**Foldable mini quadcopter drone**

**Who and why**
- For teenagers and adults who want a first drone that lives in a pocket and flies straight from the box.
- A cheap gift product. Cost matters more than finish or top speed.
- Volume: 200,000 a year.

**What it does**
- Takes off, holds its own height, flips and lands on a button.
- Carries no payload.
- Shows the pilot where its front is in the dark.
- Folds and unfolds by hand, without tools.

**Targets**
- Folded: within 70 × 70 × 38 mm.
- Open, with blades turning: within 125 × 125 mm.
- Mass: 35 g at most, ready to fly.
- Power: one rechargeable 3.7 V cell, about 7 W in hover, for 6 minutes of flight.
- Charging: within 90 minutes.
- Radio control to 30 m in the open.
- Folding: a finger push of no more than 5 N at a rotor. The rotors must stay out in flight and give way to a sideways knock.
- Fall: flat from 1 m onto a hard floor without breaking.

**Must work with**
- Our existing 2.4 GHz handset, packed separately.
- A standard 5 V USB Micro-B lead with a grip of up to 10.6 × 8.5 mm. It must plug in whether the drone is open or folded.

**Environment**
- Indoors, or outdoors in calm, dry air. Hard floors, walls and furniture are normal.

**Service**
- The owner replaces propellers without tools and can tell which goes where.
- A repair bench can replace a worn motor without soldering.

**Open**
- Processes, suppliers and construction are the designer's choice.

---

## What 35 grams and 7 watts allow

At 3.7 V, 7 W is 1.9 A. Six minutes of that takes 190 mAh, so I choose a 220 mAh lithium polymer pouch with its own protection board: 20 × 28.5 × 7.5 mm and 5.8 g.

I set a mass budget of 29 g. The estimated pieces come to 31 g: body mouldings 9, cell 5.8, board and small parts 3.6, four arms with motor cans 11.2, propellers with motor shafts 1.4.

The worst load is the fall. From 1 m, 31 g brings 0.031 × 9.81 × 1 = 0.30 J. I estimate 45 N on each foot, which corresponds to 2 × 0.30 / 180 = 3.3 mm of give.

## Big rotors in a small pocket

| Choice | Alternative | Why it loses |
|---|---|---|
| Folding arms | Fixed arms | Two discs side by side in 70 mm can be 35 mm each at most. Ideal hover power goes with 1/diameter, so 7 W becomes 7 × 47.6 / 35 = 9.5 W |
| All four fold anticlockwise, like a pinwheel | Mirrored pairs | With the same arms, two pods end 6.3 mm apart on centres, but each is 9 mm across. It also needs two kinds of arm |
| Propeller straight on the motor shaft | Gears | Hover torque is already within the motor's rating, so gears only add pieces |
| Detent moulded on the shell | Ball and spring in each hinge | Eight more pieces a drone, 1.6 million a year |

The hinges stand 26.5 mm from the middle on the diagonals, and each rotor is 17.5 mm further out. Neighbouring rotors are then 62.2 mm apart. With 47.6 mm propellers the discs clear each other by 14.6 mm. Their tips pass about 3 mm above the dome's rim and 1.7 mm from its shoulder.

Each arm folds through 108°. The motor pods are also the legs, so no separate landing gear has to fold.

## Lift from four 6 mm motors

Each motor is a coreless brushed unit, 6 × 15 mm, with a 0.8 mm shaft. I estimate 53 g of thrust from all four on a full cell, at 23,000 rpm and 0.8 mN m each. Hovering at 31 g then takes:

- speed: 23,000 × √(31/53) = 17,600 rpm
- torque: 0.8 × 31/53 = 0.47 mN m, against 0.6 rated and 1.0 peak

Thrust is 53/31 = 1.7 times the weight when the cell is full, and less as it empties.

The motor's bushes take the rotor thrust, and a lip over the can passes it to the arm. Four ribs in the 6.1 mm sleeve narrow to 5.92 mm to stop the can from turning; whether they still hold it when the motor is hot is to be tested. Windows round its top let air reach it.

The propeller's 0.75 mm bore is held between 0.70 and 0.785 mm, so every one grips the 0.8 mm shaft by at least 0.015 mm when new. How much of that grip the PP keeps over time is to be tested.

## A hinge that holds, folds and forgives

The arm's ring is trapped between a lug on the lower shell and a cap on the upper frame. It turns on two short hollow journals with roughly 0.2 mm of play on the diameter. A 1.4 × 10 mm screw on the hinge axis ties cap to lug.

In the 1 m fall the foot puts 45 × 17.5 = 790 N mm on the hinge. The two bearings are about 7.1 mm apart, so each would see roughly 110 N if they carried it alone. A gusset leads the lug's load into the belly.

A tongue stands inside the ring, and its nose clicks into an open or a folded notch. I estimate 4.6 N at its crest. With 45° flanks, a contact radius of 4.1 mm and friction μ, the torque is 4.6 × 4.1 × (1 + μ)/(1 − μ):

- μ = 0.3: 35 mN m, or 2.0 N at the rotor
- μ = 0.6: 75 mN m, or 4.3 N at the rotor

The nose also presses the ring against its upper journal, 3.7 mm in radius. At μ = 0.3 that friction adds up to 35 / 4.1 × 0.3 × 3.7 / 17.5 = 0.5 N at the rotor, and at μ = 0.6 up to 2.3 N.

The rotor's reaction peaks at 1 mN m, so it can't fold the arm. Steeper flanks would come near to locking.

## Pieces that come straight out of their moulds

At this volume moulds pay off, and I keep them simple: each opens in one direction, without slides. This places the seams: the body parts through the lens, tail light and charging openings and along the lower edge of the switch's, and each arm parts along its beam.

| Piece | Count | Material | Process | What it asks of the shape |
|---|---|---|---|---|
| Lower shell | 1 | ABS | Injection moulding | Openings on the seam; a window under each detent nose |
| Upper frame | 1 | ABS | Injection moulding | 1.1 mm walls, because it is a narrow ring filled from one side |
| Dome | 1 | ABS | Injection moulding, polished cavity | Bosses and lips all face down |
| Arm | 4 | ABS | Injection moulding | Flutes for the steel that opens the windows |
| Pod cup | 4 | ABS | Injection moulding | Latch loop drafted from the seam |
| Propeller A, B | 2 + 2 | PP | Injection moulding | Opposite pitch |
| Nose lens | 1 | Clear PC | Injection moulding, polished cavity | Flat back as the parting face |
| Flight board | 1 | FR4 | Four-layer board, reflowed | Outline clear of the rising leads |
| Cell pad | 2 | Foam | Die cutting | Flat rectangle |
| Barometer foam | 1 | Foam | Die cutting | Adhesive clear of the sensor |

## Wires through a moving joint

Each motor's two 0.5 mm leads leave the bottom of the can, rise in a channel in the cup and run along the hollow beam. They pass round the hinge's screw post, then under the ring in an open trough and up into the body. Their slack for folding lies inside the ring. They never cross the body's seam, so closing the top can't pinch them there.

Each pair ends in a keyed plug, so a motor can be changed without soldering. All four sockets have the same pin-out.

## Sensing, light and charging

The board lies level above the cell. It carries the controller, radio, inertial sensor, charger, four motor drivers and a barometer under foam, which keeps out draught and light. The aerial is a 31 mm wire, a quarter wave at 2.4 GHz. A white 3 mm LED shines through the nose lens. That can't be seen from behind, so a red one looks out through the rear wall, across the middle from the charging socket.

The charging socket sits in the rear wall, 18° off the middle. There a 10.6 mm grip passes the hinge by about 0.2 mm and the folded pod by about 0.4 mm.

## Building and repairing it

1. Stick pad, cell and second pad into the shell.
2. Lower in the finished board with its two LEDs and lens, and drive two screws.
3. Push each motor into its arm from below, lay the leads and snap on the cup.
4. Set the arms on their journals and plug in the motors. Plug in the cell last, so the board is dead while it is handled.
5. Screw dome to frame, lay them on and drive four hinge screws from below.
6. Press on the propellers. One pip or two under the blades matches the pips under that corner's hinge.

For a new motor, the bench pulls off its propeller, takes out the hinge screws, lifts the top, unplugs the cell and the motor, lifts out the arm and unsnaps its cup.

## Check against the brief

The model that follows doesn't yet have the guards, soft feet, two-way hinges and lighter detents called for below. All four change or add moulds, so they hold up its release.

| Target | Verdict |
|---|---|
| Folded 70 × 70 × 38 mm | Met without the soft feet: about 64 × 64 × 34 mm, blades turned along the sides. The feet may add 4 mm to the height. With the peg's 4.2 mm that makes 8.2 mm for 6.8 mm of give, so a foot that flattens to 1.4 mm is to be worked out |
| Open 125 × 125 mm | Met: 62.2 + 47.6 = 110 mm, or 118 mm with guards that reach 4 mm beyond the tips |
| 35 g | To be weighed: 31 g estimated, 2 g over my budget, and the guards and feet may add 2 g at most, to spare the cell |
| 3.7 V, 7 W, 6 minutes | To be tested with the guards on; at 7 W it uses 86% of the cell, 2 g more takes that to 86 × (33/31)^1.5 = 94%, and 4 g more would take it to 103% |
| Charge in 90 minutes | To be tested; 220 mAh at 0.22 A takes an hour plus the slow finish |
| Existing handset, 30 m | To be tested |
| Height hold, flips, take-off and landing on a button | To be tested, flips also on a part-used cell |
| Front visible in the dark | Met from ahead and from behind, by a white light at the nose and a red one at the tail; the view from the sides is to be tested |
| Fold at 5 N or less | Missed if the plastic rubs hard: 2.5 N estimated at μ = 0.3, but up to 6.6 N at μ = 0.6. The tongue must be thinner or its flanks shallower, and the push then measured |
| Stays open, yields to a knock | Stays open by the torques above. A knock that pushes the arm anticlockwise should fold it, to be tested with the guards on; missed the other way, where the arm meets its stop. That stop must go, so that the notch lets the arm out both ways; room in the collars and rings, and slack in the leads, are to be worked out |
| 1 m flat fall | Missed on estimate |
| Micro-B lead, open and folded | Not shown: at nominal sizes it passes the hinge by only 0.2 mm. The tolerances of socket, board and shell are to be worked out, and the widest grip is to be tested on moulded pieces |
| Propeller and motor service | Motor: met, by its plug. Propellers: marked by pips; pulling off a tight one by hand is to be tested |
| Calm, dry air; hard floors, walls and furniture | Flight in calm air is to be tested; floors and walls stay open until the feet, guards and two-way hinges are in the model and tested |
| 200,000 a year, low price | Processes suit the volume; not costed, so the price of pieces, moulds and assembly is to be worked out before release |

**The fall is the main weakness.** I estimate local peaks of 60 to 80 MPa at the hinges, against 42 MPa yield, so they may whiten or crack. Even 0.4 m gives about 46 MPa in the shell. Each pod needs a soft foot in place of its hard peg, to keep its load under 45 × 42 / 80 = 23.6 N. At 33 g that takes 2 × 0.32 / (4 × 23.6) = 6.8 mm of give, to be drop-tested.

Other trade-offs:

- The blades are unguarded, and must be turned along the sides before folding or they meet the dome. They can cut a finger or hurt an eye, so each rotor needs a guard, open toward the dome, that clips on by hand and comes off for the pocket. Its grip on the pod, clear of the motor's windows, is to be worked out.
- The motor plugs are alike, so a motor that turns the wrong way for its corner fits too. The colours of its leads show it (red and blue for clockwise, white and black for anticlockwise), and so does a test run.
- Snapping on a cup takes the latch to an estimated 32 MPa, against 42 MPa yield. Repeated motor changes are to be tried on moulded cups.
- The switch stands on its insulating base, which keeps its steel frame 0.6 mm above the pads. A substitute laid on its steel frame could bridge them.

design.py (build123d, millimetres) builds the pieces and their assembly, and ends with product, the parts list, where each made piece names the folder of its shop programs. Its other words: bodies: what moves as one, the first standing still; joins: how the copies of a body hold; joints: a tree, each at 0 in the pose drawn; holds_by: the pair that keeps a setting, or hand, or load; flexible: thin and springy; stops: copies that meet at the end of a range; followers: pushed along until they touch; cables: drawn only; order: each copy with the way it comes from, and how far; show: about six seconds of the product at work; limbs: a latch, tab or flap that bends as part of its piece; yearly: how many are made in a year; spec: the ratings, loads, sizes and flows of such a product; drives: what moves each axis; balances: it walks, flies, swims or balances; tolerances: datums, sizes and fits that matter, by piece. Part 1 of 2:

FILE: design.py
"""Folding mini quadcopter: a domed body, four arms that fold like a pinwheel, four direct-drive rotors."""
import math

from build123d import *


# Mouldings
WALL = 0.9
PLATE = 1  # the arm's walls
FRAME_WALL = 1.1  # the frame is a narrow ring, filled from one side
DRAFT = 1
FINE_DRAFT = 0.7  # ribs, tongues and bores
PLAY = 0.1  # a side, on running and locating faces
LEAD_IN = 0.3
EDGE = 0.25  # broken edges of caps, lugs and pods

# Axes; the nose points to -y, and corners count anticlockwise from the front right
CORNERS = (-45, 45, 135, 225)
HINGE_R = 26.5  # from the middle to a hinge
ARM_L = 17.5  # from a hinge to its rotor
FOLD = 108
PARKED = (-4, -9, 4, -3)  # each propeller's angle to its arm
SPIN = (-1, 1, -1, 1)  # -1: clockwise, propeller A
PIPS = {-1: 1, 1: 2}  # so many pips under a blade and under its corner's lug match a spare propeller to its motor
PIP_R, PIP_H, PIP_PITCH = 0.5, 0.25, 1.8

# Body
BODY_R = 21.5  # nose and tail
SIDE_X, NECK_Y = 18.9, 18  # flat side walls, and the faces that run to the hinges
BELLY_W, BELLY_Z, BELLY_EDGE = 24.6, 8.6, 1.2
FLOOR_Z, SEAM_Z, DECK_Z = 17, 20.8, 26.4
DECK_X, DECK_T = 14.2, 1.2  # inner edge and thickness of the two side decks
UNDER_DECK = DECK_Z - DECK_T
WEB_W, WEB_L = 3, 3.8  # ties each lug to the belly
GUSSET_Y, GUSSET_L, GUSSET_T, GUSSET_Z = 17.1, 5.2, 1.4, 9.6  # and a gusset under it leads a landing into the belly's end wall
PINS, PIN_R, PIN_IN = [(16.6, -7), (-16.6, 7)], 0.8, 1.5  # locate the frame on the lower shell

# Hinge
LUG_R, LUG_Z, LUG_T, LUG_STEP = 6.5, 12.9, 2, 0.2
CAP_R, CAP_Z, CAP_T = 6, 24, 2
COLLAR_TOP, CAP_RELIEF_R = 23.5, 6.7
RING_R = 5.3
SOCKET_R = RING_R + 2 * PLAY
RING_BORE_R, FLANGE_BORE_R, FLANGE_T = 4.3, 3.8, 1.3
JOURNAL_H = 2.4
POST_R, POST_TOP = 1.75, 20.3  # on the axis: a screw through it ties the cap to the lug
TONGUE_AT, TONGUE_R, TONGUE_LEAN = 315, 3.85, 0.1  # detent tongue: angle from the arm, and outer face
TONGUE_W, TONGUE_ROOT_W, TONGUE_T, TONGUE_ROOT_T = 3.4, 5.2, 1.1, 1.5
TONGUE_FLAT, TONGUE_BEVEL = 3.5, 30  # its outer face at the root, and the bevels that keep its edges inside the ring
NOSE_R, NOSE_W, NOSE_H, NOSE_TIP, NOSE_FLANK = 4.45, 2.8, 1.4, 0.3, 45  # its gabled nose
NOSE_PRELOAD = 0.2  # it is drawn unbent, and the notches hold it back by so much
KEEL_ANGLE, STOP_H = 20, 1  # the open stop: a keel under the beam meets a step on the lug
WIRE_WAY, TROUGH_FROM, TROUGH_TO = 1.6, 2.7, 8  # the motor's leads pass under the ring in a trough, so far from the axis
LUG_TOP, CAP_TOP = LUG_Z + LUG_T, CAP_Z + CAP_T
RING_Z, RING_TOP = LUG_TOP + PLAY, CAP_Z - PLAY
TONGUE_TOP = RING_TOP - PLAY
NOSE_Z = TONGUE_TOP - NOSE_H
TROUGH_Z = LUG_Z + PLATE

# Arm
ARM_SEAM = 18.6
BEAM_HALF, BEAM_TOP, BEAM_Z = 3.5, 22.9, 16.1
BEAM_SHOULDER, BEAM_CROWN = 20.2, 1.4  # where the flank turns into the roof; half the flat on top
POD_R, POD_TOP_R, POD_TOP = 4.5, 4.15, 27.7
LIP_R, LIP_T, BLEND, ROOT_BLEND = 2.05, 1.1, 0.8, 0.55
ROOT_WALL = 1.4  # the beam's wall thickens toward the ring
THICK_FROM, THICK_TO = 2, 150  # and so does the ring's between these angles
LANE_Y, LANE_W, LANE_H = 1.4, 1.3, 1.2  # the leads' way through the ring's wall
WINDOW_W, WINDOW_SILL, WINDOW_Z, WINDOW_R, WINDOW_FLARE = 3.7, 1.4, 23.1, 3.3, 22
FLUTE_W = 2.8  # flutes in the sleeve's bore, for the steel that opens the windows
CONE_Z, CUP_Z, CUP_END_R = 7.9, 4.2, 3
PEG_R = 1
CHANNEL_W, CHANNEL_R = 3.3, 5.6
LOOP_ARC, LOOP_TOP, LOOP_T = 80, 21, 0.9
LOOP_Z = 14.6
LOOP_GAP_W, LOOP_GAP_TOP = 4, 20
LEG_ROOT, LEG_NOTCH_W = 16, 1.1  # the cup's wall is notched behind the loop's legs, which bend from here up
BARB_W, BARB, BARB_TOP = 3.4, 0.3, LOOP_GAP_TOP - PLAY
DOWEL_AT, DOWEL_R, DOWEL_H, DOWEL_GRIP = (6.8, -1.1), 0.9, 1.8, 0.02  # a peg of the cup, tight in the arm by the grip on its diameter
SEAT_R, SEAT_GAP = 2.2, 0.15  # inner edge of the ribs under the motor, and their play
SLEEVE_R, CRUSH, CRUSH_R, CRUSH_Z = 3.05, 0.04, 0.4, 23.5  # the motor's bore, and four ribs that hold the can snugly

# Motor, as sold
MOTOR_D, MOTOR_L, SHAFT_D, SHAFT_L, MOTOR_NOSE = 6, 15, 0.8, 5, 2.2
MOTOR_Z = POD_TOP - LIP_T

# Propeller, from the underside of its hub
PROP_Z, HUB_H, HUB_R, STEM_R, STEM_H = 28.4, 5.6, 2.25, 1.8, 1.3
HUB_BORE, HUB_WEB = 0.75, 0.9  # presses on the 0.8 shaft until its end meets a web
HUB_LIMITS = [-0.05, 0.035]  # of the bore, whose grip alone drives the propeller
PIP_AT = 4.5  # radius of the first pip
BLADE_Z, BLADE_T, BLADE_EDGE = 2.6, 0.85, 0.45
AEROFOIL, CAMBER = [(-1, 0), (-0.8, 0.7), (0, 1), (0.8, 0.7), (1, 0)], 0.7  # bulge along the chord, and the share of it on the back
BLADE = [(1.1, 1.8, 26), (3, 2.3, 25), (6, 2.95, 23), (9, 3.5, 21), (12, 3.9, 19), (15, 4.1, 17), (18, 4, 16),
         (20.3, 3.5, 15), (22.1, 2.6, 15), (23.2, 1.65, 15), (23.8, 0.5, 15)]  # radius, half width, pitch angle

# Dome: radius and height of its outline
CROWN = [(0, 34.6), (6, 33.8), (11, 32.9), (15, 31.7), (18, 30.15), (20, 28.5), (BODY_R, 26.9)]
STEP_R, STEP_Z = 19.9, 27.4
RIM = [(STEP_R - 0.3, 29.5), (STEP_R, STEP_Z), (STEP_R + 0.5, STEP_Z), (BODY_R + 0.1, 26.7)]  # the stepped rim
SKIRT_Z = 25  # where the rim overhangs the side walls
BROW_ANGLE = 68  # over the nose the dome runs out to the edge, without the step
BAND = [(-20.7, 27.1), (-19, 28.8), (-17, 30.3), (-13.6, 31.95), (-9.2, 33.1), (0, 33.95),
        (9.2, 33.15), (13.6, 32.05), (17, 30.45), (19, 29), (20.3, 27.7)]  # y and height of the band from nose to tail
BAND_R = 90  # its curve across
NOTCH_W, NOTCH_R, NOTCH_Z = 11.6, 20.6, 26.9
EYE_W, EYE_R = 7.2, 18.9
TAB_W, TAB_R, TAB_TOP = 2.2, 23.4, 26.9
ROOM_R, LOCATOR_W, LOCATOR_H = 18.7, 10, 1  # the room under the dome, and two lips that locate it in the frame
VENTS, VENT_L, VENT_W, VENT_ANGLE = [(-9.1, 5.6), (-8.7, 7.2), (-8.3, 8.8)], 2.4, 0.6, 25

# Screws: 1.4 x 5, and 1.4 x 10 in the hinges, for plastics
SCREW_D, SCREW_L, HINGE_SCREW_L, SCREW_HEAD_D, SCREW_HEAD_H = 1.4, 5, 10, 2.7, 1.15
PILOT_D, CLEAR_D, BOSS_R, POCKET_R = 1.1, 1.6, 1.5, 1.5
DOME_SCREWS, DECK_EAR_R = [(14.5, 0), (-14.5, 0)], 2
BOARD_SCREWS = [(13.4, 0), (-13.4, 0)]
HINGE_SCREW_Z = LUG_TOP - WALL

# Nose and tail lights
LENS_R, LENS_Y, LENS_L, LENS_BULGE = 2.7, -18.9, 2.6, 0.9
EAR_SPAN, EAR_W, EAR_T = 7.6, 2, 1
LED_D, LED_Y, LED_PITCH, LED_LEG_Y = 3, -15.8, 2.54, -14
LED_IN, LED_PLAY = 0.6, 0.15  # how far its round body reaches into the lens, and its room there
TAIL_LED_AT = (8.6, 14.3)  # flange of the red LED, whose tip lies in the rear wall, inside the folded arm's way

# Cell and foams
CELL_W, POUCH_L, CELL_T, GUARD_L = 20, 25, 7.5, 3.5
CELL_L, CELL_PLAY = POUCH_L + GUARD_L, 0.5  # the play is at each end
RIB_Y, STOP_L = 11, 2.6  # ribs beside the cell, and at its ends
PAD_W, PAD_L, PAD_T = 16, POUCH_L + 2 * CELL_PLAY, 1  # one under the cell, and one on it that keeps the board's solder joints away
CELL_Z = BELLY_Z + WALL + PAD_T
FOAM_W, FOAM_T, FOAM_CORNER = 5, 4, 1  # open cells: the barometer, 1 high, sinks into it out of draught and light; drawn flat

# Flight board and what stands on it
BOARD_Z, BOARD_T = 19.2, 0.8
BOARD_TOP = BOARD_Z + BOARD_T
BOARD_OUTLINE = [(10.2, -15.6), (14.2, -11.6), (14.2, -4.4), (17.4, -1.2), (17.4, 10), (11, 14), (0.4, 14), (-1.7, 20.5), (-10.6, 17.6),
                 (-11.4, 14.4), (-14.2, 11.6), (-14.2, 4.4), (-17.4, 1.2), (-17.4, -10), (-8.6, -15.6)]  # clear of all leads that come up round it
SWITCH_AT, SWITCH_PITCH, SWITCH_TRAVEL, SWITCH_ROOM = (15.6, 6.6), 2.5, 2, 0.5  # the room is at each end of its body
SWITCH_L, SWITCH_W, SWITCH_H, LEVER_W, LEVER_T, LEVER_L = 8.5, 3.7, 3.5, 2, 1.5, 3
SWITCH_STAND = 0.6  # its insulating base holds the steel frame so far above the board's pads
CHARGE_ANGLE, CHARGE_R = 108, 18.55  # its legs; the plug's grip, 10.6 x 8.5 at most, passes between a hinge and the folded pod
CHARGE_W, CHARGE_H, CHARGE_BACK, CHARGE_FRONT = 7.5, 2.45, 2.9, 2.15
USB_W, USB_NARROW, USB_H, USB_DEEP = 6.9, 5.4, 1.85, 3.5  # mouth of a USB 2.0 Micro-B receptacle
CHARGE_LEGS, CHARGE_SLOT_L, CHARGE_SLOT_W = 6.6, 1.2, 0.5
MOTOR_SOCKET = (4.2, 4.5, 1.4, 1.2)  # width, length, height and pitch of a Molex Pico-EZmate header
CELL_SOCKET = (5.1, 5.2, 2.2, 2.2)  # and of a Hirose DF61
SOCKET_WALL, SOCKET_FLOOR, PLUG_PROUD, PLUG_GRIP = 0.45, 0.3, 0.15, 0.01
MOTOR_SOCKETS = [(10.9, -5.4), (10.9, 5.4), (-10.9, 5.4), (-10.9, -5.4)]
CELL_SOCKET_AT = (4.1, 10.4)
LEG_HOLE, BOARD_CORNER = 0.9, 1
BAROMETER_AT = (-6.4, 0)
AERIAL_AT, AERIAL_D, AERIAL_L, AERIAL_Z = (6.3, -14.2), 0.6, 31, 28.6  # a quarter wave at 2.4 GHz
MOTOR_WIRE, CELL_WIRE = 0.5, 1.1

ON_BASE = (Align.CENTER, Align.CENTER, Align.MIN)


def slope(height, draft=DRAFT):
    return abs(height) * math.tan(math.radians(draft))


def polar(r, angle):
    return r * math.cos(math.radians(angle)), r * math.sin(math.radians(angle))


def post(r, z0, z1, mode=Mode.ADD, draft=DRAFT):
    """A round post or hole at the current locations: radius r at z0, narrowing by the draft toward z1."""
    (low, r_low), (high, r_high) = sorted([(z0, r), (z1, r - slope(z1 - z0, draft))])
    with Locations((0, 0, low)):
        if draft:
            Cone(r_low, r_high, high - low, align=ON_BASE, mode=mode)
        else:
            Cylinder(r, high - low, align=ON_BASE, mode=mode)


def block(length, width, z0, z1, mode=Mode.ADD, draft=DRAFT):
    """A rib or pocket at the current locations: length x width at z0, narrowing by the draft toward z1."""
    less = 2 * slope(z1 - z0, draft)
    with BuildPart() as rib:
        with BuildSketch(Plane.XY.offset(z0)):
            Rectangle(length, width)
        with BuildSketch(Plane.XY.offset(z1)):
            Rectangle(length - less, width - less)
        loft(ruled=True)
    add(rib.part, mode=mode)


def lead_in(r, z, way, mode=Mode.SUBTRACT, size=LEAD_IN):
    """A countersink at the mouth of a bore of radius r; way is +1 where the bore runs up from z."""
    post(r + size, z, z + way * (size + 0.05), mode, 45)


def inset(points, by):
    """An outline moved to its right by a wall's thickness."""
    moved = []
    for k, (u, v) in enumerate(points):
        (u0, v0), (u1, v1) = points[max(k - 1, 0)], points[min(k + 1, len(points) - 1)]
        run = math.hypot(u1 - u0, v1 - v0)
        moved.append((u + by * (v1 - v0) / run, v - by * (u1 - u0) / run))
    return moved


def at_hinges():
    """The four hinge axes, each with x along its open arm."""
    return PolarLocations(HINGE_R, len(CORNERS), CORNERS[0])


def swing_room(z0, z1, z_stop, reach=8.5):
    """What the beam sweeps between its two stops, which it touches at z_stop; it widens from z0 to z1."""
    with BuildPart() as room:
        for z in (z0, z1):
            half = BEAM_HALF + slope(z - z0) - slope(z_stop - z0)
            opened = -math.degrees(math.asin(half / (SOCKET_R + 0.05)))
            folded = [(Vector(*polar(along, FOLD)) + Vector(*polar(half, FOLD + 90))) for along in (reach, 0)]
            with BuildSketch(Plane.XY.offset(z)):
                Polygon(polar(1, opened), polar(7, opened), polar(reach, 20), polar(reach, 75), *folded, align=None)
        loft(ruled=True)
    return room.part


def journal(r, z0, z1, gap):
    """A hollow journal from its root at z0 to its chamfered end at z1, open between the two angles of gap."""
    way = math.copysign(1, z1 - z0)
    with BuildPart() as tube:
        with BuildSketch(Plane.XZ):
            Polygon((r - PLATE - 0.05, z0), (r + slope(z1 - z0, FINE_DRAFT), z0), (r, z1 - way * LEAD_IN), (r - LEAD_IN, z1), (r - PLATE, z1), align=None)
        revolve(axis=Axis.Z)
        for z, wider in ((z0, 0), (z1, slope(z1 - z0))):
            with BuildSketch(Plane.XY.offset(z)):
                with Locations(polar(-wider / math.sin(math.radians(gap[1] - gap[0]) / 2), sum(gap) / 2)):
                    Polygon((0, 0), polar(3 * r, gap[0]), polar(3 * r, gap[1]), align=None)
        loft(ruled=True, mode=Mode.SUBTRACT)
    return tube.part


def detent_nose(back=0.0):
    """The plan of the tongue's nose; set back, the plan of a notch."""
    tip, rise = NOSE_R - back, slope((NOSE_W - NOSE_TIP) / 2, NOSE_FLANK)
    side = [(TONGUE_R - TONGUE_T, NOSE_W / 2), (tip - rise, NOSE_W / 2), (tip, NOSE_TIP / 2)]
    with BuildSketch() as plan:
        Polygon(*[(x, -y) for x, y in side], *reversed(side), align=None)
    return plan.sketch


def nose_window():
    """The way up through the lug for the steel that forms the underside of the nose."""
    with BuildPart() as window:
        for z in (LUG_Z, NOSE_Z):
            inner, wider = TONGUE_R - TONGUE_LEAN * (NOSE_Z - z) / (NOSE_Z - LUG_TOP), slope(NOSE_Z - z)
            with BuildSketch(Plane.XY.offset(z)):
                with Locations((inner, 0)):
                    Rectangle(NOSE_R + 0.25 + wider - inner, NOSE_W + 0.6 + 2 * wider, align=(Align.MIN, Align.CENTER))
        loft(ruled=True)
    return window.part


def detent_tongue():
    """A tapered leaf that stands inside the arm's ring, with a nose that clicks into the ring's notches."""
    with BuildPart() as tongue:
        for z, face, thick, wide, flat in ((LUG_TOP, TONGUE_R - TONGUE_LEAN, TONGUE_ROOT_T, TONGUE_ROOT_W, TONGUE_FLAT),
                                           (NOSE_Z, TONGUE_R, TONGUE_T, TONGUE_W, NOSE_W)):
            side = [(face - thick, wide / 2), (face - slope((wide - flat) / 2, TONGUE_BEVEL), wide / 2), (face, flat / 2)]
            with BuildSketch(Plane.XY.offset(z)):
                Polygon(*[(x, -y) for x, y in side], *reversed(side), align=None)
        loft(ruled=True)
        for z, back in ((NOSE_Z, 0), (TONGUE_TOP - LEAD_IN, 0), (TONGUE_TOP, NOSE_PRELOAD + PLAY)):
            with BuildSketch(Plane.XY.offset(z)):
                add(detent_nose(back))
        loft(ruled=True)
    return tongue.part


def rim_sector(inner, start, end, z0, z1):
    """A piece of the ring between the radius inner and the lug's rim."""
    with BuildPart() as sector:
        with BuildSketch(Plane.XZ.rotated((0, 0, start))):
            Polygon((inner, z0), (LUG_R - LUG_STEP, z0), (LUG_R - LUG_STEP, z1), (inner, z1), align=None)
        revolve(axis=Axis.Z, revolution_arc=end - start)
    return sector.part


def drum(z, less=0.0):
    """The body from the seam to the height z, round at nose and tail and flat at the sides; with less, the room inside it."""
    with BuildPart() as body:
        post(BODY_R - less, SEAM_Z, z)
        block(2 * (SIDE_X - less), 3 * BODY_R, SEAM_Z, z, Mode.INTERSECT)
        if less:
            with at_hinges():
                post(SOCKET_R + less + 0.05 + slope(z - SEAM_Z), z, SEAM_Z, Mode.SUBTRACT)
            with BuildPart() as bay:  # the flat wall runs on past the switch's end
                with Locations(SWITCH_AT):
                    block(2 * (SIDE_X - less - SWITCH_AT[0]), SWITCH_L + 2 * SWITCH_ROOM, SEAM_Z, z)
                fillet(bay.edges().group_by(Axis.Z)[1], WALL / 2)
        else:
            block(2 * SIDE_X, 2 * NECK_Y, SEAM_Z, z)
    return body.part


def belly(less=0.0):
    """The box under the drum; with less, the room inside it."""
    with BuildPart() as box:
        block(BELLY_W - 2 * less, 2 * (NECK_Y - less), SEAM_Z, BELLY_Z + less)
        if less:  # full corners, where the lugs pull
            fillet(box.edges().group_by(Axis.Z)[1], 2.5)
        fillet(box.edges().group_by(Axis.Z)[0], BELLY_EDGE - 0.8 * less)
    return box.part


def wall_openings():
    """Holes on the seam for the lens, the tail light, the switch lever and the charging plug."""
    with BuildPart() as openings:
        with BuildSketch(Plane.XZ.offset(-LENS_Y)):
            with Locations((0, SEAM_Z)):
                Circle(LENS_R + PLAY)
        extrude(amount=4)
        with BuildSketch(Plane.XZ.offset(1 - NECK_Y)):
            with Locations((TAIL_LED_AT[0], SEAM_Z)):
                Circle(LED_D / 2 + PLAY)
        extrude(amount=-5)
        with Locations((SIDE_X, SWITCH_AT[1])):
            block(3, LEVER_W + SWITCH_TRAVEL + 1, SEAM_Z, BOARD_TOP + (SWITCH_W + LEVER_T + 1) / 2)
        with PolarLocations(BODY_R - 0.3, 1, CHARGE_ANGLE):
            block(3, CHARGE_W + 0.4, SEAM_Z, BOARD_TOP + CHARGE_H + 0.15)
            block(3, CHARGE_W + 0.4, SEAM_Z, BOARD_TOP - 0.15)
    return openings.part


def wire_trough():
    """From inside the ring, under it and up into the body. It is open at the top, and widens to take the leads."""
    with BuildPart() as trough:
        with Locations((-(TROUGH_FROM + TROUGH_TO) / 2, 0)):
            block(TROUGH_TO - TROUGH_FROM, WIRE_WAY, TROUGH_Z, SEAM_Z, draft=-2)
    return trough.part


def gusset():
    """Across the belly from lug to lug, sloping in toward its bottom."""
    with BuildPart() as rib:
        for z, out in ((LUG_Z, GUSSET_L), (GUSSET_Z, -EDGE)):
            with BuildSketch(Plane.XY.offset(z)):
                Rectangle(BELLY_W + 2 * out, GUSSET_T - 2 * slope(LUG_Z - z))
        loft(ruled=True)
        block(BELLY_W + 2 * GUSSET_L, GUSSET_T, LUG_Z, LUG_Z + PLATE, draft=0)
    return rib.part


def make_lower_shell():
    floor = BELLY_Z + WALL
    with BuildPart() as shell:
        add(drum(FLOOR_Z))
        add(belly())
        with GridLocations(BELLY_W + WEB_W - 2, 2 * NECK_Y - WEB_L, 2, 2):
            block(WEB_W, WEB_L, SEAM_Z, LUG_Z + EDGE + 0.1)
        with GridLocations(0, 2 * GUSSET_Y, 1, 2):
            add(gusset())
        with at_hinges():
            post(LUG_R, SEAM_Z, LUG_TOP)
            post(LUG_R - LUG_STEP, LUG_TOP, LUG_Z + EDGE)
            post(LUG_R - LUG_STEP - slope(LUG_T - EDGE), LUG_Z + EDGE, LUG_Z, draft=45)
            with Locations((-TROUGH_TO, 0)):  # the trough's walls brace the lug against the belly
                block(6, WIRE_WAY + 2 * PLATE + 0.3, FLOOR_Z, LUG_Z)
        add(drum(FLOOR_Z + WALL, WALL), mode=Mode.SUBTRACT)
        with Locations(*BOARD_SCREWS):  # board posts
            post(BOSS_R + 0.1, FLOOR_Z, BOARD_Z)
            post(BOSS_R + 0.1, FLOOR_Z, BOARD_TOP - SCREW_L - 0.6 - WALL)
            post(PILOT_D / 2, BOARD_Z, BOARD_TOP - SCREW_L - 0.6, Mode.SUBTRACT, 0)
        add(belly(WALL), mode=Mode.SUBTRACT)
        # Hinge lugs, each with its collar, stop, journal, wire trough, screw post and detent tongue
        with at_hinges():
            post(SOCKET_R + slope(SEAM_Z - LUG_TOP, FINE_DRAFT), SEAM_Z, LUG_TOP, Mode.SUBTRACT, FINE_DRAFT)
            add(swing_room(LUG_TOP, SEAM_Z, ARM_SEAM), mode=Mode.SUBTRACT)
            add(rim_sector(SOCKET_R - PLAY / 2, -2.2 * KEEL_ANGLE, -KEEL_ANGLE, LUG_TOP, LUG_TOP + STOP_H))
            add(journal(RING_BORE_R - PLAY, LUG_TOP, LUG_TOP + JOURNAL_H, (TONGUE_AT - 66, TONGUE_AT + 66)))
            add(wire_trough(), mode=Mode.SUBTRACT)
            post(POST_R, LUG_TOP, POST_TOP, draft=FINE_DRAFT)
            post(POCKET_R, LUG_Z, HINGE_SCREW_Z, Mode.SUBTRACT)
            post(CLEAR_D / 2, HINGE_SCREW_Z, POST_TOP, Mode.SUBTRACT, -0.5)
            add(nose_window(), rotation=(0, 0, TONGUE_AT), mode=Mode.SUBTRACT)
            add(detent_tongue(), rotation=(0, 0, TONGUE_AT))
        for hinge, way in zip(HINGES, SPIN):  # pips under the lugs
            with Locations(hinge * Pos(0, RING_BORE_R)), GridLocations(PIP_PITCH, 0, PIPS[way], 1):
                post(PIP_R, LUG_Z, LUG_Z - PIP_H, draft=30)
        with Locations(*PINS):  # sockets for the frame's pins
            post(PIN_R + PLATE, FLOOR_Z + WALL, SEAM_Z)
            post(PIN_R + PLAY, SEAM_Z, FLOOR_Z + WALL, Mode.SUBTRACT)
            lead_in(PIN_R + PLAY, SEAM_Z, -1)
        # Ribs beside the cell and under the charging socket that carry the board, and stops at the cell's ends
        with GridLocations(CELL_W + 2.4, 2 * RIB_Y, 2, 2):
            block(1.4, WALL + 0.15, floor - 0.2, BOARD_Z, draft=FINE_DRAFT)
        with PolarLocations(BODY_R - WALL - 0.7, 1, CHARGE_ANGLE):
            block(2, PLATE, FLOOR_Z + WALL, BOARD_Z)
        with GridLocations(CELL_W / 2, CELL_L + 2 * CELL_PLAY + STOP_L, 2, 2):
            block(PLATE, STOP_L, floor - 0.2, floor + 2.8)
        # A saddle for the LED, and posts behind the lens's ears
        with Locations((0, -NECK_Y + WALL / 2 + 0.05)):
            block(EAR_SPAN, WALL, FLOOR_Z + WALL, SEAM_Z)
        with Locations(Location((0, -NECK_Y, SEAM_Z), (90, 0, 0))):
            Cylinder(LED_D / 2 + PLAY, 3, mode=Mode.SUBTRACT)
        with Locations((0, LENS_Y + 0.9)), GridLocations(EAR_SPAN - 1.4, 0, 2, 1):
            block(1.2, 1.5, FLOOR_Z + WALL, SEAM_Z)
        add(wall_openings(), mode=Mode.SUBTRACT)
    return shell.part


def make_upper_frame():
    with BuildPart() as frame:
        add(drum(DECK_Z))
        with at_hinges():
            post(LUG_R, SEAM_Z, COLLAR_TOP)
            post(CAP_R, COLLAR_TOP, CAP_TOP - EDGE)
            post(CAP_R - slope(CAP_TOP - EDGE - COLLAR_TOP), CAP_TOP - EDGE, CAP_TOP, draft=45)
        with BuildPart(mode=Mode.SUBTRACT):  # hollow, and open at the top between two side decks
            add(drum(DECK_Z, FRAME_WALL))
            with Locations((DECK_X + 3, 0, UNDER_DECK), (-DECK_X - 3, 0, UNDER_DECK)):
                Box(6, 2 * BODY_R, DECK_T, align=ON_BASE, mode=Mode.SUBTRACT)
            with Locations(*DOME_SCREWS):
                post(DECK_EAR_R, DECK_Z, UNDER_DECK, Mode.SUBTRACT)
        # Hinge caps, each with its collar, journal and screw boss
        with at_hinges():
            post(CAP_RELIEF_R, DECK_Z, CAP_TOP, Mode.SUBTRACT)
            post(SOCKET_R - PLAY / 2, SEAM_Z, COLLAR_TOP, Mode.SUBTRACT)
            post(SOCKET_R - PLAY / 2 - slope(COLLAR_TOP - SEAM_Z), COLLAR_TOP, CAP_Z, Mode.SUBTRACT, 45)
            add(swing_room(CAP_Z, SEAM_Z, CAP_Z), mode=Mode.SUBTRACT)
            add(journal(FLANGE_BORE_R - PLAY, CAP_Z, RING_TOP - FLANGE_T - LEAD_IN, (TONGUE_AT - 45, TONGUE_AT + 45)))
            post(BOSS_R + slope(CAP_Z - POST_TOP), CAP_Z, POST_TOP)
            with PolarLocations(BOSS_R + 0.7, 1, TONGUE_AT + 66):  # a rib backs the journal's loaded end
                block(2, 1.3, CAP_Z, RING_TOP - FLANGE_T)
            post(PILOT_D / 2, POST_TOP, CAP_TOP - DECK_T, Mode.SUBTRACT, 0)
            lead_in(PILOT_D / 2, POST_TOP, 1)
        # Locating pins, tied to the wall
        for x, y in PINS:
            with Locations(Location((x, y, 0), 0 if x > 0 else 180)):
                post(PIN_R + slope(UNDER_DECK - SEAM_Z), UNDER_DECK, SEAM_Z - PIN_IN + LEAD_IN)
                post(PIN_R - slope(PIN_IN - LEAD_IN), SEAM_Z - PIN_IN + LEAD_IN, SEAM_Z - PIN_IN, draft=45)
                with Locations((PIN_R, 0)):
                    block(1.4, WALL + 0.1, UNDER_DECK, SEAM_Z)
        with Locations(*DOME_SCREWS):
            post(CLEAR_D / 2, UNDER_DECK, DECK_Z, Mode.SUBTRACT, 0)
        add(wall_openings(), mode=Mode.SUBTRACT)
    return frame.part


def dome_body(less=0.0):
    """The plain dome with its flat band, as one solid; with less, the room under it."""
    crown = [(0, CROWN[0][1] - less), *inset(CROWN, less)[1:]]
    band = inset(BAND, less)
    with BuildPart() as body:
        with BuildSketch(Plane.XZ):
            with BuildLine():
                Spline(*crown)
                Polyline(crown[-1], (crown[-1][0], DECK_Z - less), (0, DECK_Z - less), crown[0])
            make_face()
        revolve(axis=Axis.Z)
        across = Axis((0, 0, CROWN[0][1] - BAND_R), (0, 1, 0))
        with BuildSketch(Plane.YZ, mode=Mode.PRIVATE) as above_band:
            with BuildLine():
                Spline(*band)
                Polyline(band[-1], (25, band[-1][1] + 2), (25, 40), (-25, 40), (-25, band[0][1] + 2), band[0])
            make_face()
        revolve(above_band.sketch.rotate(across, -6), across, 12, mode=Mode.SUBTRACT)
    return body.part


def eye_recesses(more=0.0):
    """The two steps in the dome beside the front hinges; with more, the walls behind them."""
    with BuildPart() as steps:
        with BuildSketch(Plane.XY.offset(STEP_Z + 0.1 - more)):
            with PolarLocations(BODY_R, 2, CORNERS[3], 180):
                Rectangle(10, EYE_W + 2 * more)
            Circle(EYE_R - more, mode=Mode.SUBTRACT)
        extrude(amount=5)
    return steps.part


def dome_room():
    with BuildPart() as room:
        add(dome_body(WALL + 0.05))
        post(ROOM_R, DECK_Z - 0.5, CROWN[0][1], Mode.INTERSECT)
        add(eye_recesses(WALL), mode=Mode.SUBTRACT)
    return room.part


def make_dome():
    with BuildPart() as dome:
        add(dome_body())
        with BuildSketch(Plane.XZ.rotated((0, 0, 270 + BROW_ANGLE / 2))):
            Polygon(*RIM, (RIM[-1][0], RIM[0][1]), align=None)
        revolve(axis=Axis.Z, revolution_arc=360 - BROW_ANGLE, mode=Mode.SUBTRACT)
        add(eye_recesses(), mode=Mode.SUBTRACT)
        with BuildSketch(Plane.XY.offset(NOTCH_Z)):  # notch in the brow
            with Locations((0, -BODY_R)):
                Rectangle(NOTCH_W, 6)
            Circle(NOTCH_R, mode=Mode.SUBTRACT)
        extrude(amount=2.5, mode=Mode.SUBTRACT)
        with PolarLocations((TAB_R + STEP_R + 0.8) / 2, len(CORNERS), CORNERS[0]):  # tabs that lie on the hinge caps
            block(TAB_R - STEP_R - 0.8, TAB_W, CAP_TOP, TAB_TOP, draft=0)
        add(dome_room(), mode=Mode.SUBTRACT)
        with BuildSketch(Plane.XY.offset(DECK_Z)):  # skirts over the side walls
            Circle(BODY_R)
            Circle(BODY_R - WALL - 0.1, mode=Mode.SUBTRACT)
            Rectangle(2 * (SIDE_X + PLAY), 2 * BODY_R + 1, mode=Mode.SUBTRACT)
        extrude(amount=SKIRT_Z - DECK_Z)
        with BuildSketch(Plane.XY.offset(DECK_Z)):  # lips inside the nose and the tail
            Circle(BODY_R - FRAME_WALL - 2 * PLAY)
            Circle(BODY_R - FRAME_WALL - WALL - 2 * PLAY, mode=Mode.SUBTRACT)
            Rectangle(LOCATOR_W, 2 * BODY_R, mode=Mode.INTERSECT)
        extrude(amount=-LOCATOR_H)
        with BuildPart() as bosses:
            with Locations(*DOME_SCREWS):
                post(BOSS_R + 0.1, CROWN[2][1], DECK_Z)
            add(dome_body(WALL / 2), mode=Mode.INTERSECT)
        with Locations(*DOME_SCREWS):
            post(PILOT_D / 2, DECK_Z, UNDER_DECK + SCREW_L + 0.5, Mode.SUBTRACT, 0)
        with BuildSketch(Plane.XY.offset(CROWN[4][1] - 1)):
            with Locations(*VENTS):
                SlotOverall(VENT_L, VENT_W, rotation=VENT_ANGLE)
        extrude(amount=6, mode=Mode.SUBTRACT)
    return dome.part


def beam_section(upper, less=0.0, x=0.0):
    """Half of the beam's section, above or below the arm's seam; with less, the wire duct inside it."""
    half = BEAM_HALF - less
    with BuildSketch(Plane.YZ.offset(x)) as section:
        if upper:
            side = [(half, ARM_SEAM), (half - 0.1, BEAM_SHOULDER - 0.4 * less), (BEAM_CROWN - 0.4 * less, BEAM_TOP - less)]
        else:
            side = [(half, ARM_SEAM), (half - 0.1, BEAM_Z + less)]
        Polygon(*side, *[(-y, z) for y, z in reversed(side)], align=None)
        fillet([v for v in section.vertices() if abs(v.Y - ARM_SEAM) > 0.1], (2.2 if upper else 1.8) - less)
    return section.sketch


def pod_window():
    """A window in the sleeve, open at the top and flaring outward, that cools the motor."""
    with BuildPart() as window:
        for x in (WINDOW_R - 0.5, POD_R + 0.3):
            half = WINDOW_W / 2 - slope(POD_R - 0.3 - x, WINDOW_FLARE)
            side = [(half, WINDOW_Z), (half + slope(POD_TOP - WINDOW_Z), POD_TOP)]
            with BuildSketch(Plane.YZ.offset(x)) as outline:
                Polygon(*side, *[(-y, z) for y, z in reversed(side)], align=None)
                fillet(outline.vertices().group_by(Axis.Y)[0], half - WINDOW_SILL / 2)
        loft(ruled=True)
        post(WINDOW_R + 0.04, WINDOW_Z, POD_TOP, Mode.SUBTRACT)
    return window.part


def pod_flute():
    with BuildPart() as flute:
        with Locations((WINDOW_R, 0)):
            block(WINDOW_R, FLUTE_W + 0.15, ARM_SEAM, MOTOR_Z, draft=FINE_DRAFT)
        post(WINDOW_R + 0.15, ARM_SEAM, MOTOR_Z, Mode.INTERSECT, FINE_DRAFT)
    return flute.part


def dowel_block(z0):
    """The block in the beam's root that carries the peg or its hole, from z0 to the seam; the leads pass beside it."""
    x, y = DOWEL_AT
    with BuildPart() as root:
        with Locations((x + DOWEL_R + WALL - 3, y + DOWEL_R + WALL - 3)):
            block(6, 6, z0, ARM_SEAM)
        fillet(root.edges().filter_by(lambda e: e.center().X > x and e.center().Y > y and abs(e.center().Z - (z0 + ARM_SEAM) / 2) < 0.1), DOWEL_R + 0.5)
    return root.part


def make_arm():
    with BuildPart() as arm:
        post(RING_R, ARM_SEAM, RING_TOP)
        chamfer(arm.edges().filter_by(GeomType.CIRCLE).sort_by(Axis.Z)[-1], 0.4)
        extrude(beam_section(True), amount=ARM_L, dir=(1, 0, 0))
        with Locations((ARM_L, 0)):
            post(POD_R, ARM_SEAM, POD_TOP, draft=math.degrees(math.atan2(POD_R - POD_TOP_R, POD_TOP - ARM_SEAM)))
        fillet([e for e in arm.edges() if ARM_L / 2 < e.bounding_box().min.X and e.bounding_box().max.X < ARM_L
                and ARM_SEAM + 0.1 < e.center().Z < BEAM_TOP + 0.1], BLEND)
        fillet([e for e in arm.edges() if 0 < e.bounding_box().min.X and e.bounding_box().max.X < RING_R + 0.1
                and ARM_SEAM + 0.1 < e.center().Z < BEAM_TOP + 0.1 and e.geom_type != GeomType.LINE], ROOT_BLEND)
        chamfer(arm.edges().group_by(Axis.Z)[-1], EDGE)
        with BuildPart(mode=Mode.SUBTRACT):  # wire duct, closed by the ring's wall, with a boss for the cup's peg
            loft([beam_section(True, ROOT_WALL, RING_BORE_R), beam_section(True, PLATE, ARM_L - LIP_R)], ruled=True)
            with Locations((ARM_L, 0)):
                post(POD_R - 0.1, POD_TOP, ARM_SEAM, Mode.SUBTRACT, FINE_DRAFT)
            post(RING_R + 0.2, RING_TOP, ARM_SEAM, Mode.SUBTRACT)
            add(dowel_block(BEAM_TOP), mode=Mode.SUBTRACT)
        with Locations(DOWEL_AT):
            post(DOWEL_R, ARM_SEAM, ARM_SEAM + DOWEL_H + 0.5, Mode.SUBTRACT, 0)
        with Locations((RING_R, LANE_Y)):
            block(5, LANE_W, ARM_SEAM, ARM_SEAM + LANE_H, Mode.SUBTRACT)
        # Ring: bore, bearing flange, and the detent's notches for open and folded
        with BuildPart(mode=Mode.SUBTRACT):
            post(RING_BORE_R + 0.07, ARM_SEAM, RING_TOP - FLANGE_T)
            with BuildSketch(Plane.XY.offset(ARM_SEAM)):  # the wall stays thick on the side that the tongue doesn't sweep
                Polygon((0, 0), *[polar(2 * RING_R, angle) for angle in (THICK_FROM, 90, THICK_TO)], align=None)
            extrude(amount=RING_TOP - ARM_SEAM, taper=-DRAFT, mode=Mode.SUBTRACT)
        post(FLANGE_BORE_R + slope(RING_TOP - FLANGE_T - ARM_SEAM), ARM_SEAM, RING_TOP - FLANGE_T, Mode.SUBTRACT)
        post(FLANGE_BORE_R, RING_TOP - FLANGE_T, RING_TOP, Mode.SUBTRACT, 0)
        with BuildSketch(Plane.XY.offset(RING_TOP)):
            with PolarLocations(0, 2, TONGUE_AT - FOLD, 2 * FOLD):
                add(detent_nose(NOSE_PRELOAD))
        extrude(amount=-FLANGE_T, mode=Mode.SUBTRACT)
        # Motor sleeve
        with Locations((ARM_L, 0)):
            post(SLEEVE_R, ARM_SEAM, MOTOR_Z, Mode.SUBTRACT, 0)
            lead_in(SLEEVE_R, ARM_SEAM, 1)
            with PolarLocations(MOTOR_D / 2 - CRUSH + CRUSH_R, 4):
                post(CRUSH_R, CRUSH_Z, MOTOR_Z, draft=0)
                post(CRUSH_R, CRUSH_Z, CRUSH_Z - 1, draft=11)
            post(LIP_R, MOTOR_Z, POD_TOP, Mode.SUBTRACT, 0)
            with PolarLocations(0, 4, 45):
                add(pod_window(), mode=Mode.SUBTRACT)
                add(pod_flute(), mode=Mode.SUBTRACT)
            with Locations((-MOTOR_D / 2 - 0.5, 0)):
                block(2.4, 2 * WIRE_WAY, ARM_SEAM, ARM_SEAM + 1.8, Mode.SUBTRACT)
        # Barb for the cup's latch loop, with its ramp below
        with BuildPart():
            with BuildSketch(Plane.XZ):
                Polygon((POD_R - 0.5, ARM_SEAM), (POD_R, ARM_SEAM), (POD_R + PLAY + BARB, BARB_TOP - 0.25),
                        (POD_R + PLAY + BARB, BARB_TOP), (POD_R - 0.5, BARB_TOP), align=None)
            barb = revolve(axis=Axis.Z, mode=Mode.PRIVATE)
            with Locations((ARM_L, 0)):
                add(barb)
            with Locations((ARM_L + POD_R, 0, ARM_SEAM)):
                Box(3, BARB_W, 3, align=ON_BASE, mode=Mode.INTERSECT)
    return arm.part


def loop_window():
    """The opening in the latch loop, about the motor's axis."""
    with BuildPart() as window:
        with Locations((POD_R, 0)):
            block(POD_R, LOOP_GAP_W + 0.1, LOOP_Z - 1, LOOP_GAP_TOP)
    return window.part


def leg_notches():
    """The two gaps in the cup's wall behind the loop's legs, about the motor's axis."""
    with BuildPart() as notches:
        with Locations((POD_R - 1, 0)), GridLocations(0, LOOP_GAP_W + LEG_NOTCH_W - 0.2, 1, 2):
            block(3, LEG_NOTCH_W, ARM_SEAM, LEG_ROOT)
        post(POD_R + PLAY, ARM_SEAM, LEG_ROOT, Mode.INTERSECT, 0)
    return notches.part


def latch_loop():
    """The loop on the cup's outer side, about the motor's axis."""
    inner = POD_R + PLAY
    with BuildPart() as loop:
        with BuildSketch(Plane.XZ):
            Polygon((POD_R - 0.4, LOOP_Z), (inner + LOOP_T, LEG_ROOT), (inner + LOOP_T + 0.04, ARM_SEAM), (inner + LOOP_T, LOOP_TOP),
                    (inner + 0.2, LOOP_TOP), (inner, LOOP_TOP - 0.3), (inner, ARM_SEAM), (inner - 0.04, LEG_ROOT), (POD_R - 0.4, LEG_ROOT), align=None)
        revolve(axis=Axis.Z)
        for z in (LOOP_Z - 1, ARM_SEAM, LOOP_TOP):  # its ends, with draft from the seam
            with BuildSketch(Plane.XY.offset(z)):
                with Locations((2 * slope(z - ARM_SEAM), 0)):
                    Polygon((0, 0), polar(2 * POD_R, -LOOP_ARC / 2), polar(2 * POD_R, LOOP_ARC / 2), align=None)
        loft(ruled=True, mode=Mode.INTERSECT)
        add(loop_window(), mode=Mode.SUBTRACT)
    return loop.part


def make_pod_cup():
    waist = POD_R - slope(ARM_SEAM - CONE_Z, FINE_DRAFT)
    seat = MOTOR_Z - MOTOR_L - SEAT_GAP
    with BuildPart() as cup:
        post(RING_R, ARM_SEAM, RING_Z)
        extrude(beam_section(False), amount=ARM_L, dir=(1, 0, 0))
        add(rim_sector(RING_R - PLATE / 2, -KEEL_ANGLE, KEEL_ANGLE, RING_Z, BEAM_Z + PLATE / 2))
        with Locations((ARM_L, 0)):
            with BuildPart(mode=Mode.PRIVATE) as pod:
                with BuildSketch(Plane.XZ) as outline:
                    Polygon((0, 0), (PEG_R - 0.05, 0), (PEG_R + 0.05, CUP_Z), (CUP_END_R, CUP_Z), (waist, CONE_Z), (POD_R, ARM_SEAM), (0, ARM_SEAM), align=None)
                    fillet([v for v in outline.vertices() if v.X > 0.5 and v.Y < CUP_Z + 0.1 and not 1 < v.X < 2], 0.8)
                    fillet(outline.vertices().sort_by_distance((PEG_R, CUP_Z))[0], 0.4)
                revolve(axis=Axis.Z)
                add(leg_notches(), mode=Mode.SUBTRACT)
                add(latch_loop())
                with BuildPart() as channel:
                    with Locations((-CHANNEL_R + 1.5, 0)):
                        block(3, CHANNEL_W, ARM_SEAM, CONE_Z, draft=FINE_DRAFT)
                    fillet(channel.faces().sort_by(Axis.X)[0].edges().sort_by(Axis.Z)[:3], 0.4)
            add(pod.part)
        with BuildPart(mode=Mode.SUBTRACT):  # wire duct
            extrude(beam_section(False, PLATE), amount=ARM_L - POD_R, dir=(1, 0, 0))
            post(RING_R - 0.05, BEAM_Z, ARM_SEAM, Mode.SUBTRACT)
            add(dowel_block(BEAM_Z), mode=Mode.SUBTRACT)
        post(RING_BORE_R + 0.07, ARM_SEAM, RING_Z, Mode.SUBTRACT, FINE_DRAFT)
        lead_in(RING_BORE_R, RING_Z, 1)
        with Locations((ARM_L, 0)):  # the room for the motor, with three ribs that steady it and back it up
            with BuildPart(mode=Mode.PRIVATE) as room:
                with BuildSketch(Plane.XZ):
                    Polygon((0, CUP_Z + PLATE), (CUP_END_R - 0.65, CUP_Z + PLATE), (waist - WALL, CONE_Z + 0.2), (POD_R - WALL, ARM_SEAM), (0, ARM_SEAM), align=None)
                revolve(axis=Axis.Z)
                with Locations((-CHANNEL_R + WALL + 1.1, 0)):
                    block(2.2, CHANNEL_W - 2 * WALL, ARM_SEAM, CONE_Z + WALL, draft=FINE_DRAFT)
                with PolarLocations(MOTOR_D / 2 + 0.9, 3, -90, 270):
                    block(1.8, WALL + 0.2, CUP_Z, seat + 4, Mode.SUBTRACT, FINE_DRAFT)
                with PolarLocations(SEAT_R + 1, 3, -90, 270):
                    block(2, WALL + 0.2, CUP_Z, seat, Mode.SUBTRACT, FINE_DRAFT)
            add(room.part, mode=Mode.SUBTRACT)
        with Locations(DOWEL_AT):  # the peg that holds the two rings in line
            peg_r, peg_top = DOWEL_R + DOWEL_GRIP / 2, ARM_SEAM + DOWEL_H
            post(peg_r, ARM_SEAM, peg_top - LEAD_IN, draft=0)
            post(peg_r, peg_top - LEAD_IN, peg_top, draft=45)
    return cup.part


def blade_plane(radius, pitch, hand):
    """The plane of a blade section; hand is +1 for a blade that turns anticlockwise."""
    return Plane((radius, 0, BLADE_Z), x_dir=(0, 1, 0), z_dir=(1, 0, 0)), hand * math.tan(math.radians(pitch))


def propeller(hand):
    """hand is +1 for one that turns anticlockwise, seen from above."""
    with BuildPart() as blade:
        for radius, half, pitch in BLADE:
            plane, rise = blade_plane(radius, pitch, hand)
            full = (BLADE_T - BLADE_EDGE) * min(half / 1.8, 1)
            back, face = ([(u * half, u * half * rise + way * BLADE_EDGE / 2 + share * full * bulge) for u, bulge in AEROFOIL]
                          for way, share in ((1, CAMBER), (-1, CAMBER - 1)))
            with BuildSketch(plane):
                with BuildLine():
                    Spline(*back)
                    Spline(*face)
                    Line(back[0], face[0])
                    Line(back[-1], face[-1])
                make_face()
        loft()
        with Locations(*[(PIP_AT + k * PIP_PITCH, 0) for k in range(PIPS[hand])]):
            post(PIP_R + 0.1, BLADE_Z, BLADE_Z - BLADE_T / 2 - PIP_H, draft=15)
    bore, depth = HUB_BORE / 2, MOTOR_Z + SHAFT_L - PROP_Z
    with BuildPart() as rotor:
        with BuildSketch(Plane.XZ) as hub:
            Polygon((bore + 0.2, 0), (STEM_R, 0), (STEM_R + 0.1, STEM_H - 0.5), (HUB_R, STEM_H), (HUB_R, HUB_H), (bore, HUB_H),
                    (bore, depth + HUB_WEB), (0, depth + HUB_WEB), (0, depth), (bore, depth), (bore, LEAD_IN), align=None)
            fillet(hub.vertices().group_by(Axis.Y)[-1].sort_by(Axis.X)[-1], 1.7)
        revolve(axis=Axis.Z)
        with PolarLocations(0, 2):
            add(blade.part)
    return rotor.part


def make_propeller_a():
    """Turns clockwise, seen from above."""
    return propeller(-1)


def make_propeller_b():
    """Turns anticlockwise, seen from above."""
    return propeller(1)


def make_nose_lens():
    """Along z from its back face; the LED's nose lies in the hollow."""
    hollow = LED_D / 2 + LED_PLAY
    with BuildPart() as lens:
        with BuildSketch(Plane.XZ):
            with BuildLine():
                Polyline((hollow, LED_IN), (hollow, 0), (LENS_R, 0), (LENS_R, LENS_L))
                TangentArc((0, LENS_L + LENS_BULGE), (LENS_R, LENS_L), tangent=(1, 0))
                Line((0, LENS_L + LENS_BULGE), (0, LED_IN + hollow))
                TangentArc((0, LED_IN + hollow), (hollow, LED_IN), tangent=(1, 0))
            make_face()
        revolve(axis=Axis.Z)
        with BuildSketch():
            RectangleRounded(EAR_SPAN, EAR_W, LEAD_IN)
            Circle(hollow, mode=Mode.SUBTRACT)
        extrude(amount=EAR_T)
    return lens.part


def make_motor_can():
    with BuildPart() as can:
        with Locations((0, 0, -MOTOR_L / 2)):
            Cylinder(MOTOR_D / 2, MOTOR_L)
        fillet(can.edges().group_by(Axis.Z)[-1], 0.4)  # drawn can: rounded at the front, rolled over the plastic cap at the rear
        with Locations((0, 0, 0.2)):
            Cylinder(MOTOR_NOSE / 2, 0.6)
        with Locations((0, 0, -MOTOR_L)):
            Cylinder(MOTOR_D / 2 - 0.5, 0.8, mode=Mode.SUBTRACT)
        with PolarLocations(MOTOR_D * 0.3, 3, 90):
            Hole(0.35, 0.6)  # vent dimples
        with Locations((0, 0, 0.5)):
            Hole(SHAFT_D / 2 + 0.03, MOTOR_L - 1.5)
    return can.part

def make_motor_shaft():
    with BuildPart() as shaft:
        with Locations((0, 0, SHAFT_L)):
            Cylinder(SHAFT_D / 2, SHAFT_L + MOTOR_L - 3, align=(Align.CENTER, Align.CENTER, Align.MAX))
        chamfer(shaft.edges().group_by(Axis.Z)[-1], 0.1)
    return shaft.part


def board_holes():
    """Place and diameter of each round hole that a drawn part uses."""
    return [*[(at, CLEAR_D) for at in BOARD_SCREWS], (AERIAL_AT, AERIAL_D + 0.1),
            *[((SWITCH_AT[0], SWITCH_AT[1] + k * SWITCH_PITCH), LEG_HOLE) for k in (-1, 0, 1)],
            *[((side * LED_PITCH / 2, LED_LEG_Y), LEG_HOLE) for side in (-1, 1)],
            *[((TAIL_LED_AT[0] + side * LED_PITCH / 2, TAIL_LED_AT[1] + LED_Y - LED_LEG_Y), LEG_HOLE) for side in (-1, 1)]]


def make_flight_board():
    with BuildPart() as board:
        with BuildSketch() as outline:
            Polygon(*BOARD_OUTLINE, align=None)
            fillet(outline.vertices(), BOARD_CORNER)
            for at, d in board_holes():
                with Locations(at):
                    Circle(d / 2, mode=Mode.SUBTRACT)
            with PolarLocations(CHARGE_R, 1, CHARGE_ANGLE), GridLocations(0, CHARGE_LEGS, 1, 2):
                SlotOverall(CHARGE_SLOT_L, CHARGE_SLOT_W, mode=Mode.SUBTRACT)
        extrude(amount=BOARD_T)
    return board.part


def make_cell_pad():
    with BuildPart() as pad:
        with BuildSketch():
            RectangleRounded(PAD_W, PAD_L, FOAM_CORNER)
        extrude(amount=PAD_T)
    return pad.part


def make_barometer_foam():
    with BuildPart() as foam:
        with BuildSketch():
            RectangleRounded(FOAM_W, FOAM_W, FOAM_CORNER)
        extrude(amount=FOAM_T)
    return foam.part


def make_cell():
    with BuildPart() as cell:
        with Locations((0, -GUARD_L / 2)):
            Box(CELL_W, POUCH_L, CELL_T, align=ON_BASE)
        fillet(cell.edges().filter_by(Axis.Y), 1.8)  # the seams are folded up along the sides
        fillet(cell.faces().sort_by(Axis.Y)[0].edges(), 0.7)
    return cell.part


def make_cell_guard():
    """The cell's protection board under tape: it cuts off at a short, when full or flat, and by its thermistor when hot."""
    with BuildPart() as guard:
        with Locations((0, POUCH_L / 2, CELL_T / 2)):
            Box(CELL_W - 1.5, GUARD_L, CELL_T - 2)
        fillet(guard.faces().sort_by(Axis.Y)[-1].edges(), 0.5)
    return guard.part


def make_switch_body():
    """The lever points to -y, and the legs leave through the insulating base, which stands on the board."""
    with BuildPart() as body:
        Box(SWITCH_L - 0.4, SWITCH_H - 0.4, SWITCH_STAND, align=ON_BASE)  # base
        with Locations((0, 0, SWITCH_STAND)):
            Box(SWITCH_L, SWITCH_H, SWITCH_W - SWITCH_STAND, align=ON_BASE)  # steel frame folded over it
        with Locations((0, -SWITCH_H / 2, SWITCH_W / 2)):
            Box(LEVER_W + SWITCH_TRAVEL + 0.2, 2, LEVER_T + 0.2, mode=Mode.SUBTRACT)
        with Locations((0, 0, -BOARD_T - 0.7)), GridLocations(SWITCH_PITCH, 0, 3, 1):
            Box(0.6, 0.4, 2, align=ON_BASE)  # legs, clipped
    return body.part


def make_switch_lever():
    """Drawn at off."""
    with BuildPart() as lever:
        with Locations(Location((-SWITCH_TRAVEL / 2, 0, SWITCH_W / 2), (90, 0, 0))):
            with Locations((0, 0, SWITCH_H / 2 - 0.95)):
                Box(LEVER_W, LEVER_T, LEVER_L + 0.95, align=ON_BASE)
    return lever.part


def plug_plan(size, more=0.0):
    """The plan of a flat plug with its key; with more, tight between the socket's sides."""
    width, length, _, _ = size
    with BuildSketch() as plan:
        Rectangle(width - 2 * SOCKET_WALL + 2 * more, length - 2 * SOCKET_WALL)
        with Locations((0, length / 2 - SOCKET_WALL)):
            Rectangle(0.5, 1.2, mode=Mode.SUBTRACT)
    return plan.sketch


def flat_socket(size, wire):
    """A surface-mount header that takes its plug from above; the leads leave toward -y."""
    width, length, height, pitch = size
    with BuildPart() as socket:
        Box(width, length, height, align=ON_BASE)
        extrude(Pos(0, 0, SOCKET_FLOOR) * plug_plan(size), amount=height, mode=Mode.SUBTRACT)
        with Locations((0, -length / 2, SOCKET_FLOOR)), GridLocations(pitch, 0, 2, 1):
            Box(wire + 0.2, 2 * SOCKET_WALL, height, align=ON_BASE, mode=Mode.SUBTRACT)
    return socket.part


def flat_plug(size):
    with BuildPart() as plug:
        extrude(Pos(0, 0, SOCKET_FLOOR) * plug_plan(size, PLUG_GRIP), amount=size[2] + PLUG_PROUD - SOCKET_FLOOR)
        chamfer(plug.edges().group_by(Axis.Z)[0], 0.15)
    return plug.part


def make_motor_socket():
    return flat_socket(MOTOR_SOCKET, MOTOR_WIRE)


def make_motor_plug():
    return flat_plug(MOTOR_SOCKET)


def make_cell_socket():
    return flat_socket(CELL_SOCKET, CELL_WIRE)


def make_cell_plug():
    return flat_plug(CELL_SOCKET)


def usb_section(x, more=0.0):
    """The mouth of a USB Micro-B receptacle, narrow side down; with more, its steel shell."""
    side = [(USB_NARROW / 2 + more / 2, -USB_H / 2 - more), (USB_W / 2 + more, (USB_W - USB_NARROW - USB_H - more) / 2), (USB_W / 2 + more, USB_H / 2 + more)]
    with BuildSketch(Plane.YZ.offset(x)) as section:
        with Locations((0, CHARGE_H / 2)):
            Polygon(*side, *[(-y, z) for y, z in reversed(side)], align=None)
    return section.sketch


def make_charging_socket():
    """The mouth looks to +x, and the origin lies between the shell's two legs."""
    with BuildPart() as socket:
        extrude(usb_section(CHARGE_FRONT, (CHARGE_W - USB_W) / 2), amount=CHARGE_FRONT + CHARGE_BACK, dir=(-1, 0, 0))
        with Locations((0, 0, -BOARD_T)), GridLocations(0, CHARGE_LEGS, 1, 2):
            Box(CHARGE_SLOT_L - 0.4, CHARGE_SLOT_W - 0.2, BOARD_T + 1, align=ON_BASE)
        extrude(usb_section(CHARGE_FRONT), amount=USB_DEEP, dir=(-1, 0, 0), mode=Mode.SUBTRACT)
        with Locations((CHARGE_FRONT - USB_DEEP, 0, CHARGE_H / 2 + 0.35)):
            Box(2.7, 5, 0.6, align=(Align.MIN, Align.CENTER, Align.CENTER))  # tongue with the five contacts
    return socket.part


def make_nose_led():
    """Along z from its flange, with its legs bent toward -y."""
    length, back, drop = LED_Y - LENS_Y + LED_IN + LED_D / 2, LED_LEG_Y - LED_Y, SEAM_Z - BOARD_Z + 0.4
    with BuildPart() as led:
        Cylinder(LED_D / 2, length - LED_D / 2, align=ON_BASE)
        with Locations((0, 0, length - LED_D / 2)):
            Sphere(LED_D / 2, arc_size1=0, align=ON_BASE)
        Cylinder(LED_D / 2 + 0.4, 1, align=ON_BASE)
        with GridLocations(LED_PITCH, 0, 2, 1):
            with Locations((0, 0, -back / 2)):
                Box(0.5, 0.5, back)
            with Locations((0, 0.25 - drop / 2, -back)):
                Box(0.5, drop, 0.5)
    return led.part


def make_tail_led():
    """The same size and bend as the nose LED, in red."""
    return make_nose_led()


def make_aerial():
    """Up from the board, then level under the dome along x."""
    rise, tail = AERIAL_Z - BOARD_TOP, BOARD_T + 0.15
    with BuildPart() as aerial:
        with BuildLine() as path:
            FilletPolyline((0, 0, -tail), (0, 0, rise), (AERIAL_L - rise, 0, rise), radius=3)
        with BuildSketch(Plane.XY.offset(-tail)):
            Circle(AERIAL_D / 2)
        sweep(path=path.line)
    return aerial.part


def tapping_screw(length):
    with BuildPart() as screw:
        with BuildSketch(Plane.XZ) as outline:
            Polygon((0, -length), (0.15, -length), (SCREW_D / 2, 0.8 * SCREW_D - length), (SCREW_D / 2, 0),
                    (SCREW_HEAD_D / 2, 0), (SCREW_HEAD_D / 2, SCREW_HEAD_H), (0, SCREW_HEAD_H), align=None)
            fillet(outline.vertices().group_by(Axis.Y)[-1].sort_by(Axis.X)[-1], 0.55)
        revolve(axis=Axis.Z)
        with Locations((0, 0, SCREW_HEAD_H)), PolarLocations(0, 2, 0, 180):
            Box(1.4, 0.35, 1.2, mode=Mode.SUBTRACT)  # cross recess
    return screw.part


def make_screw():
    return tapping_screw(SCREW_L)


def make_hinge_screw():
    return tapping_screw(HINGE_SCREW_L)


HINGES = [Rot(0, 0, corner) * Pos(HINGE_R, 0) for corner in CORNERS]
MOTORS = [hinge * Pos(ARM_L, 0, MOTOR_Z) for hinge in HINGES]
PROPS = [hinge * Pos(ARM_L, 0, PROP_Z) * Rot(0, 0, parked) for hinge, parked in zip(HINGES, PARKED)]
SOCKETS = [Location((x, y, BOARD_TOP), 180 if y > 0 else 0) for x, y in MOTOR_SOCKETS]
CELL_INLET = Location((*CELL_SOCKET_AT, BOARD_TOP), 180)
HEAD_DOWN = (180, 0, 0)
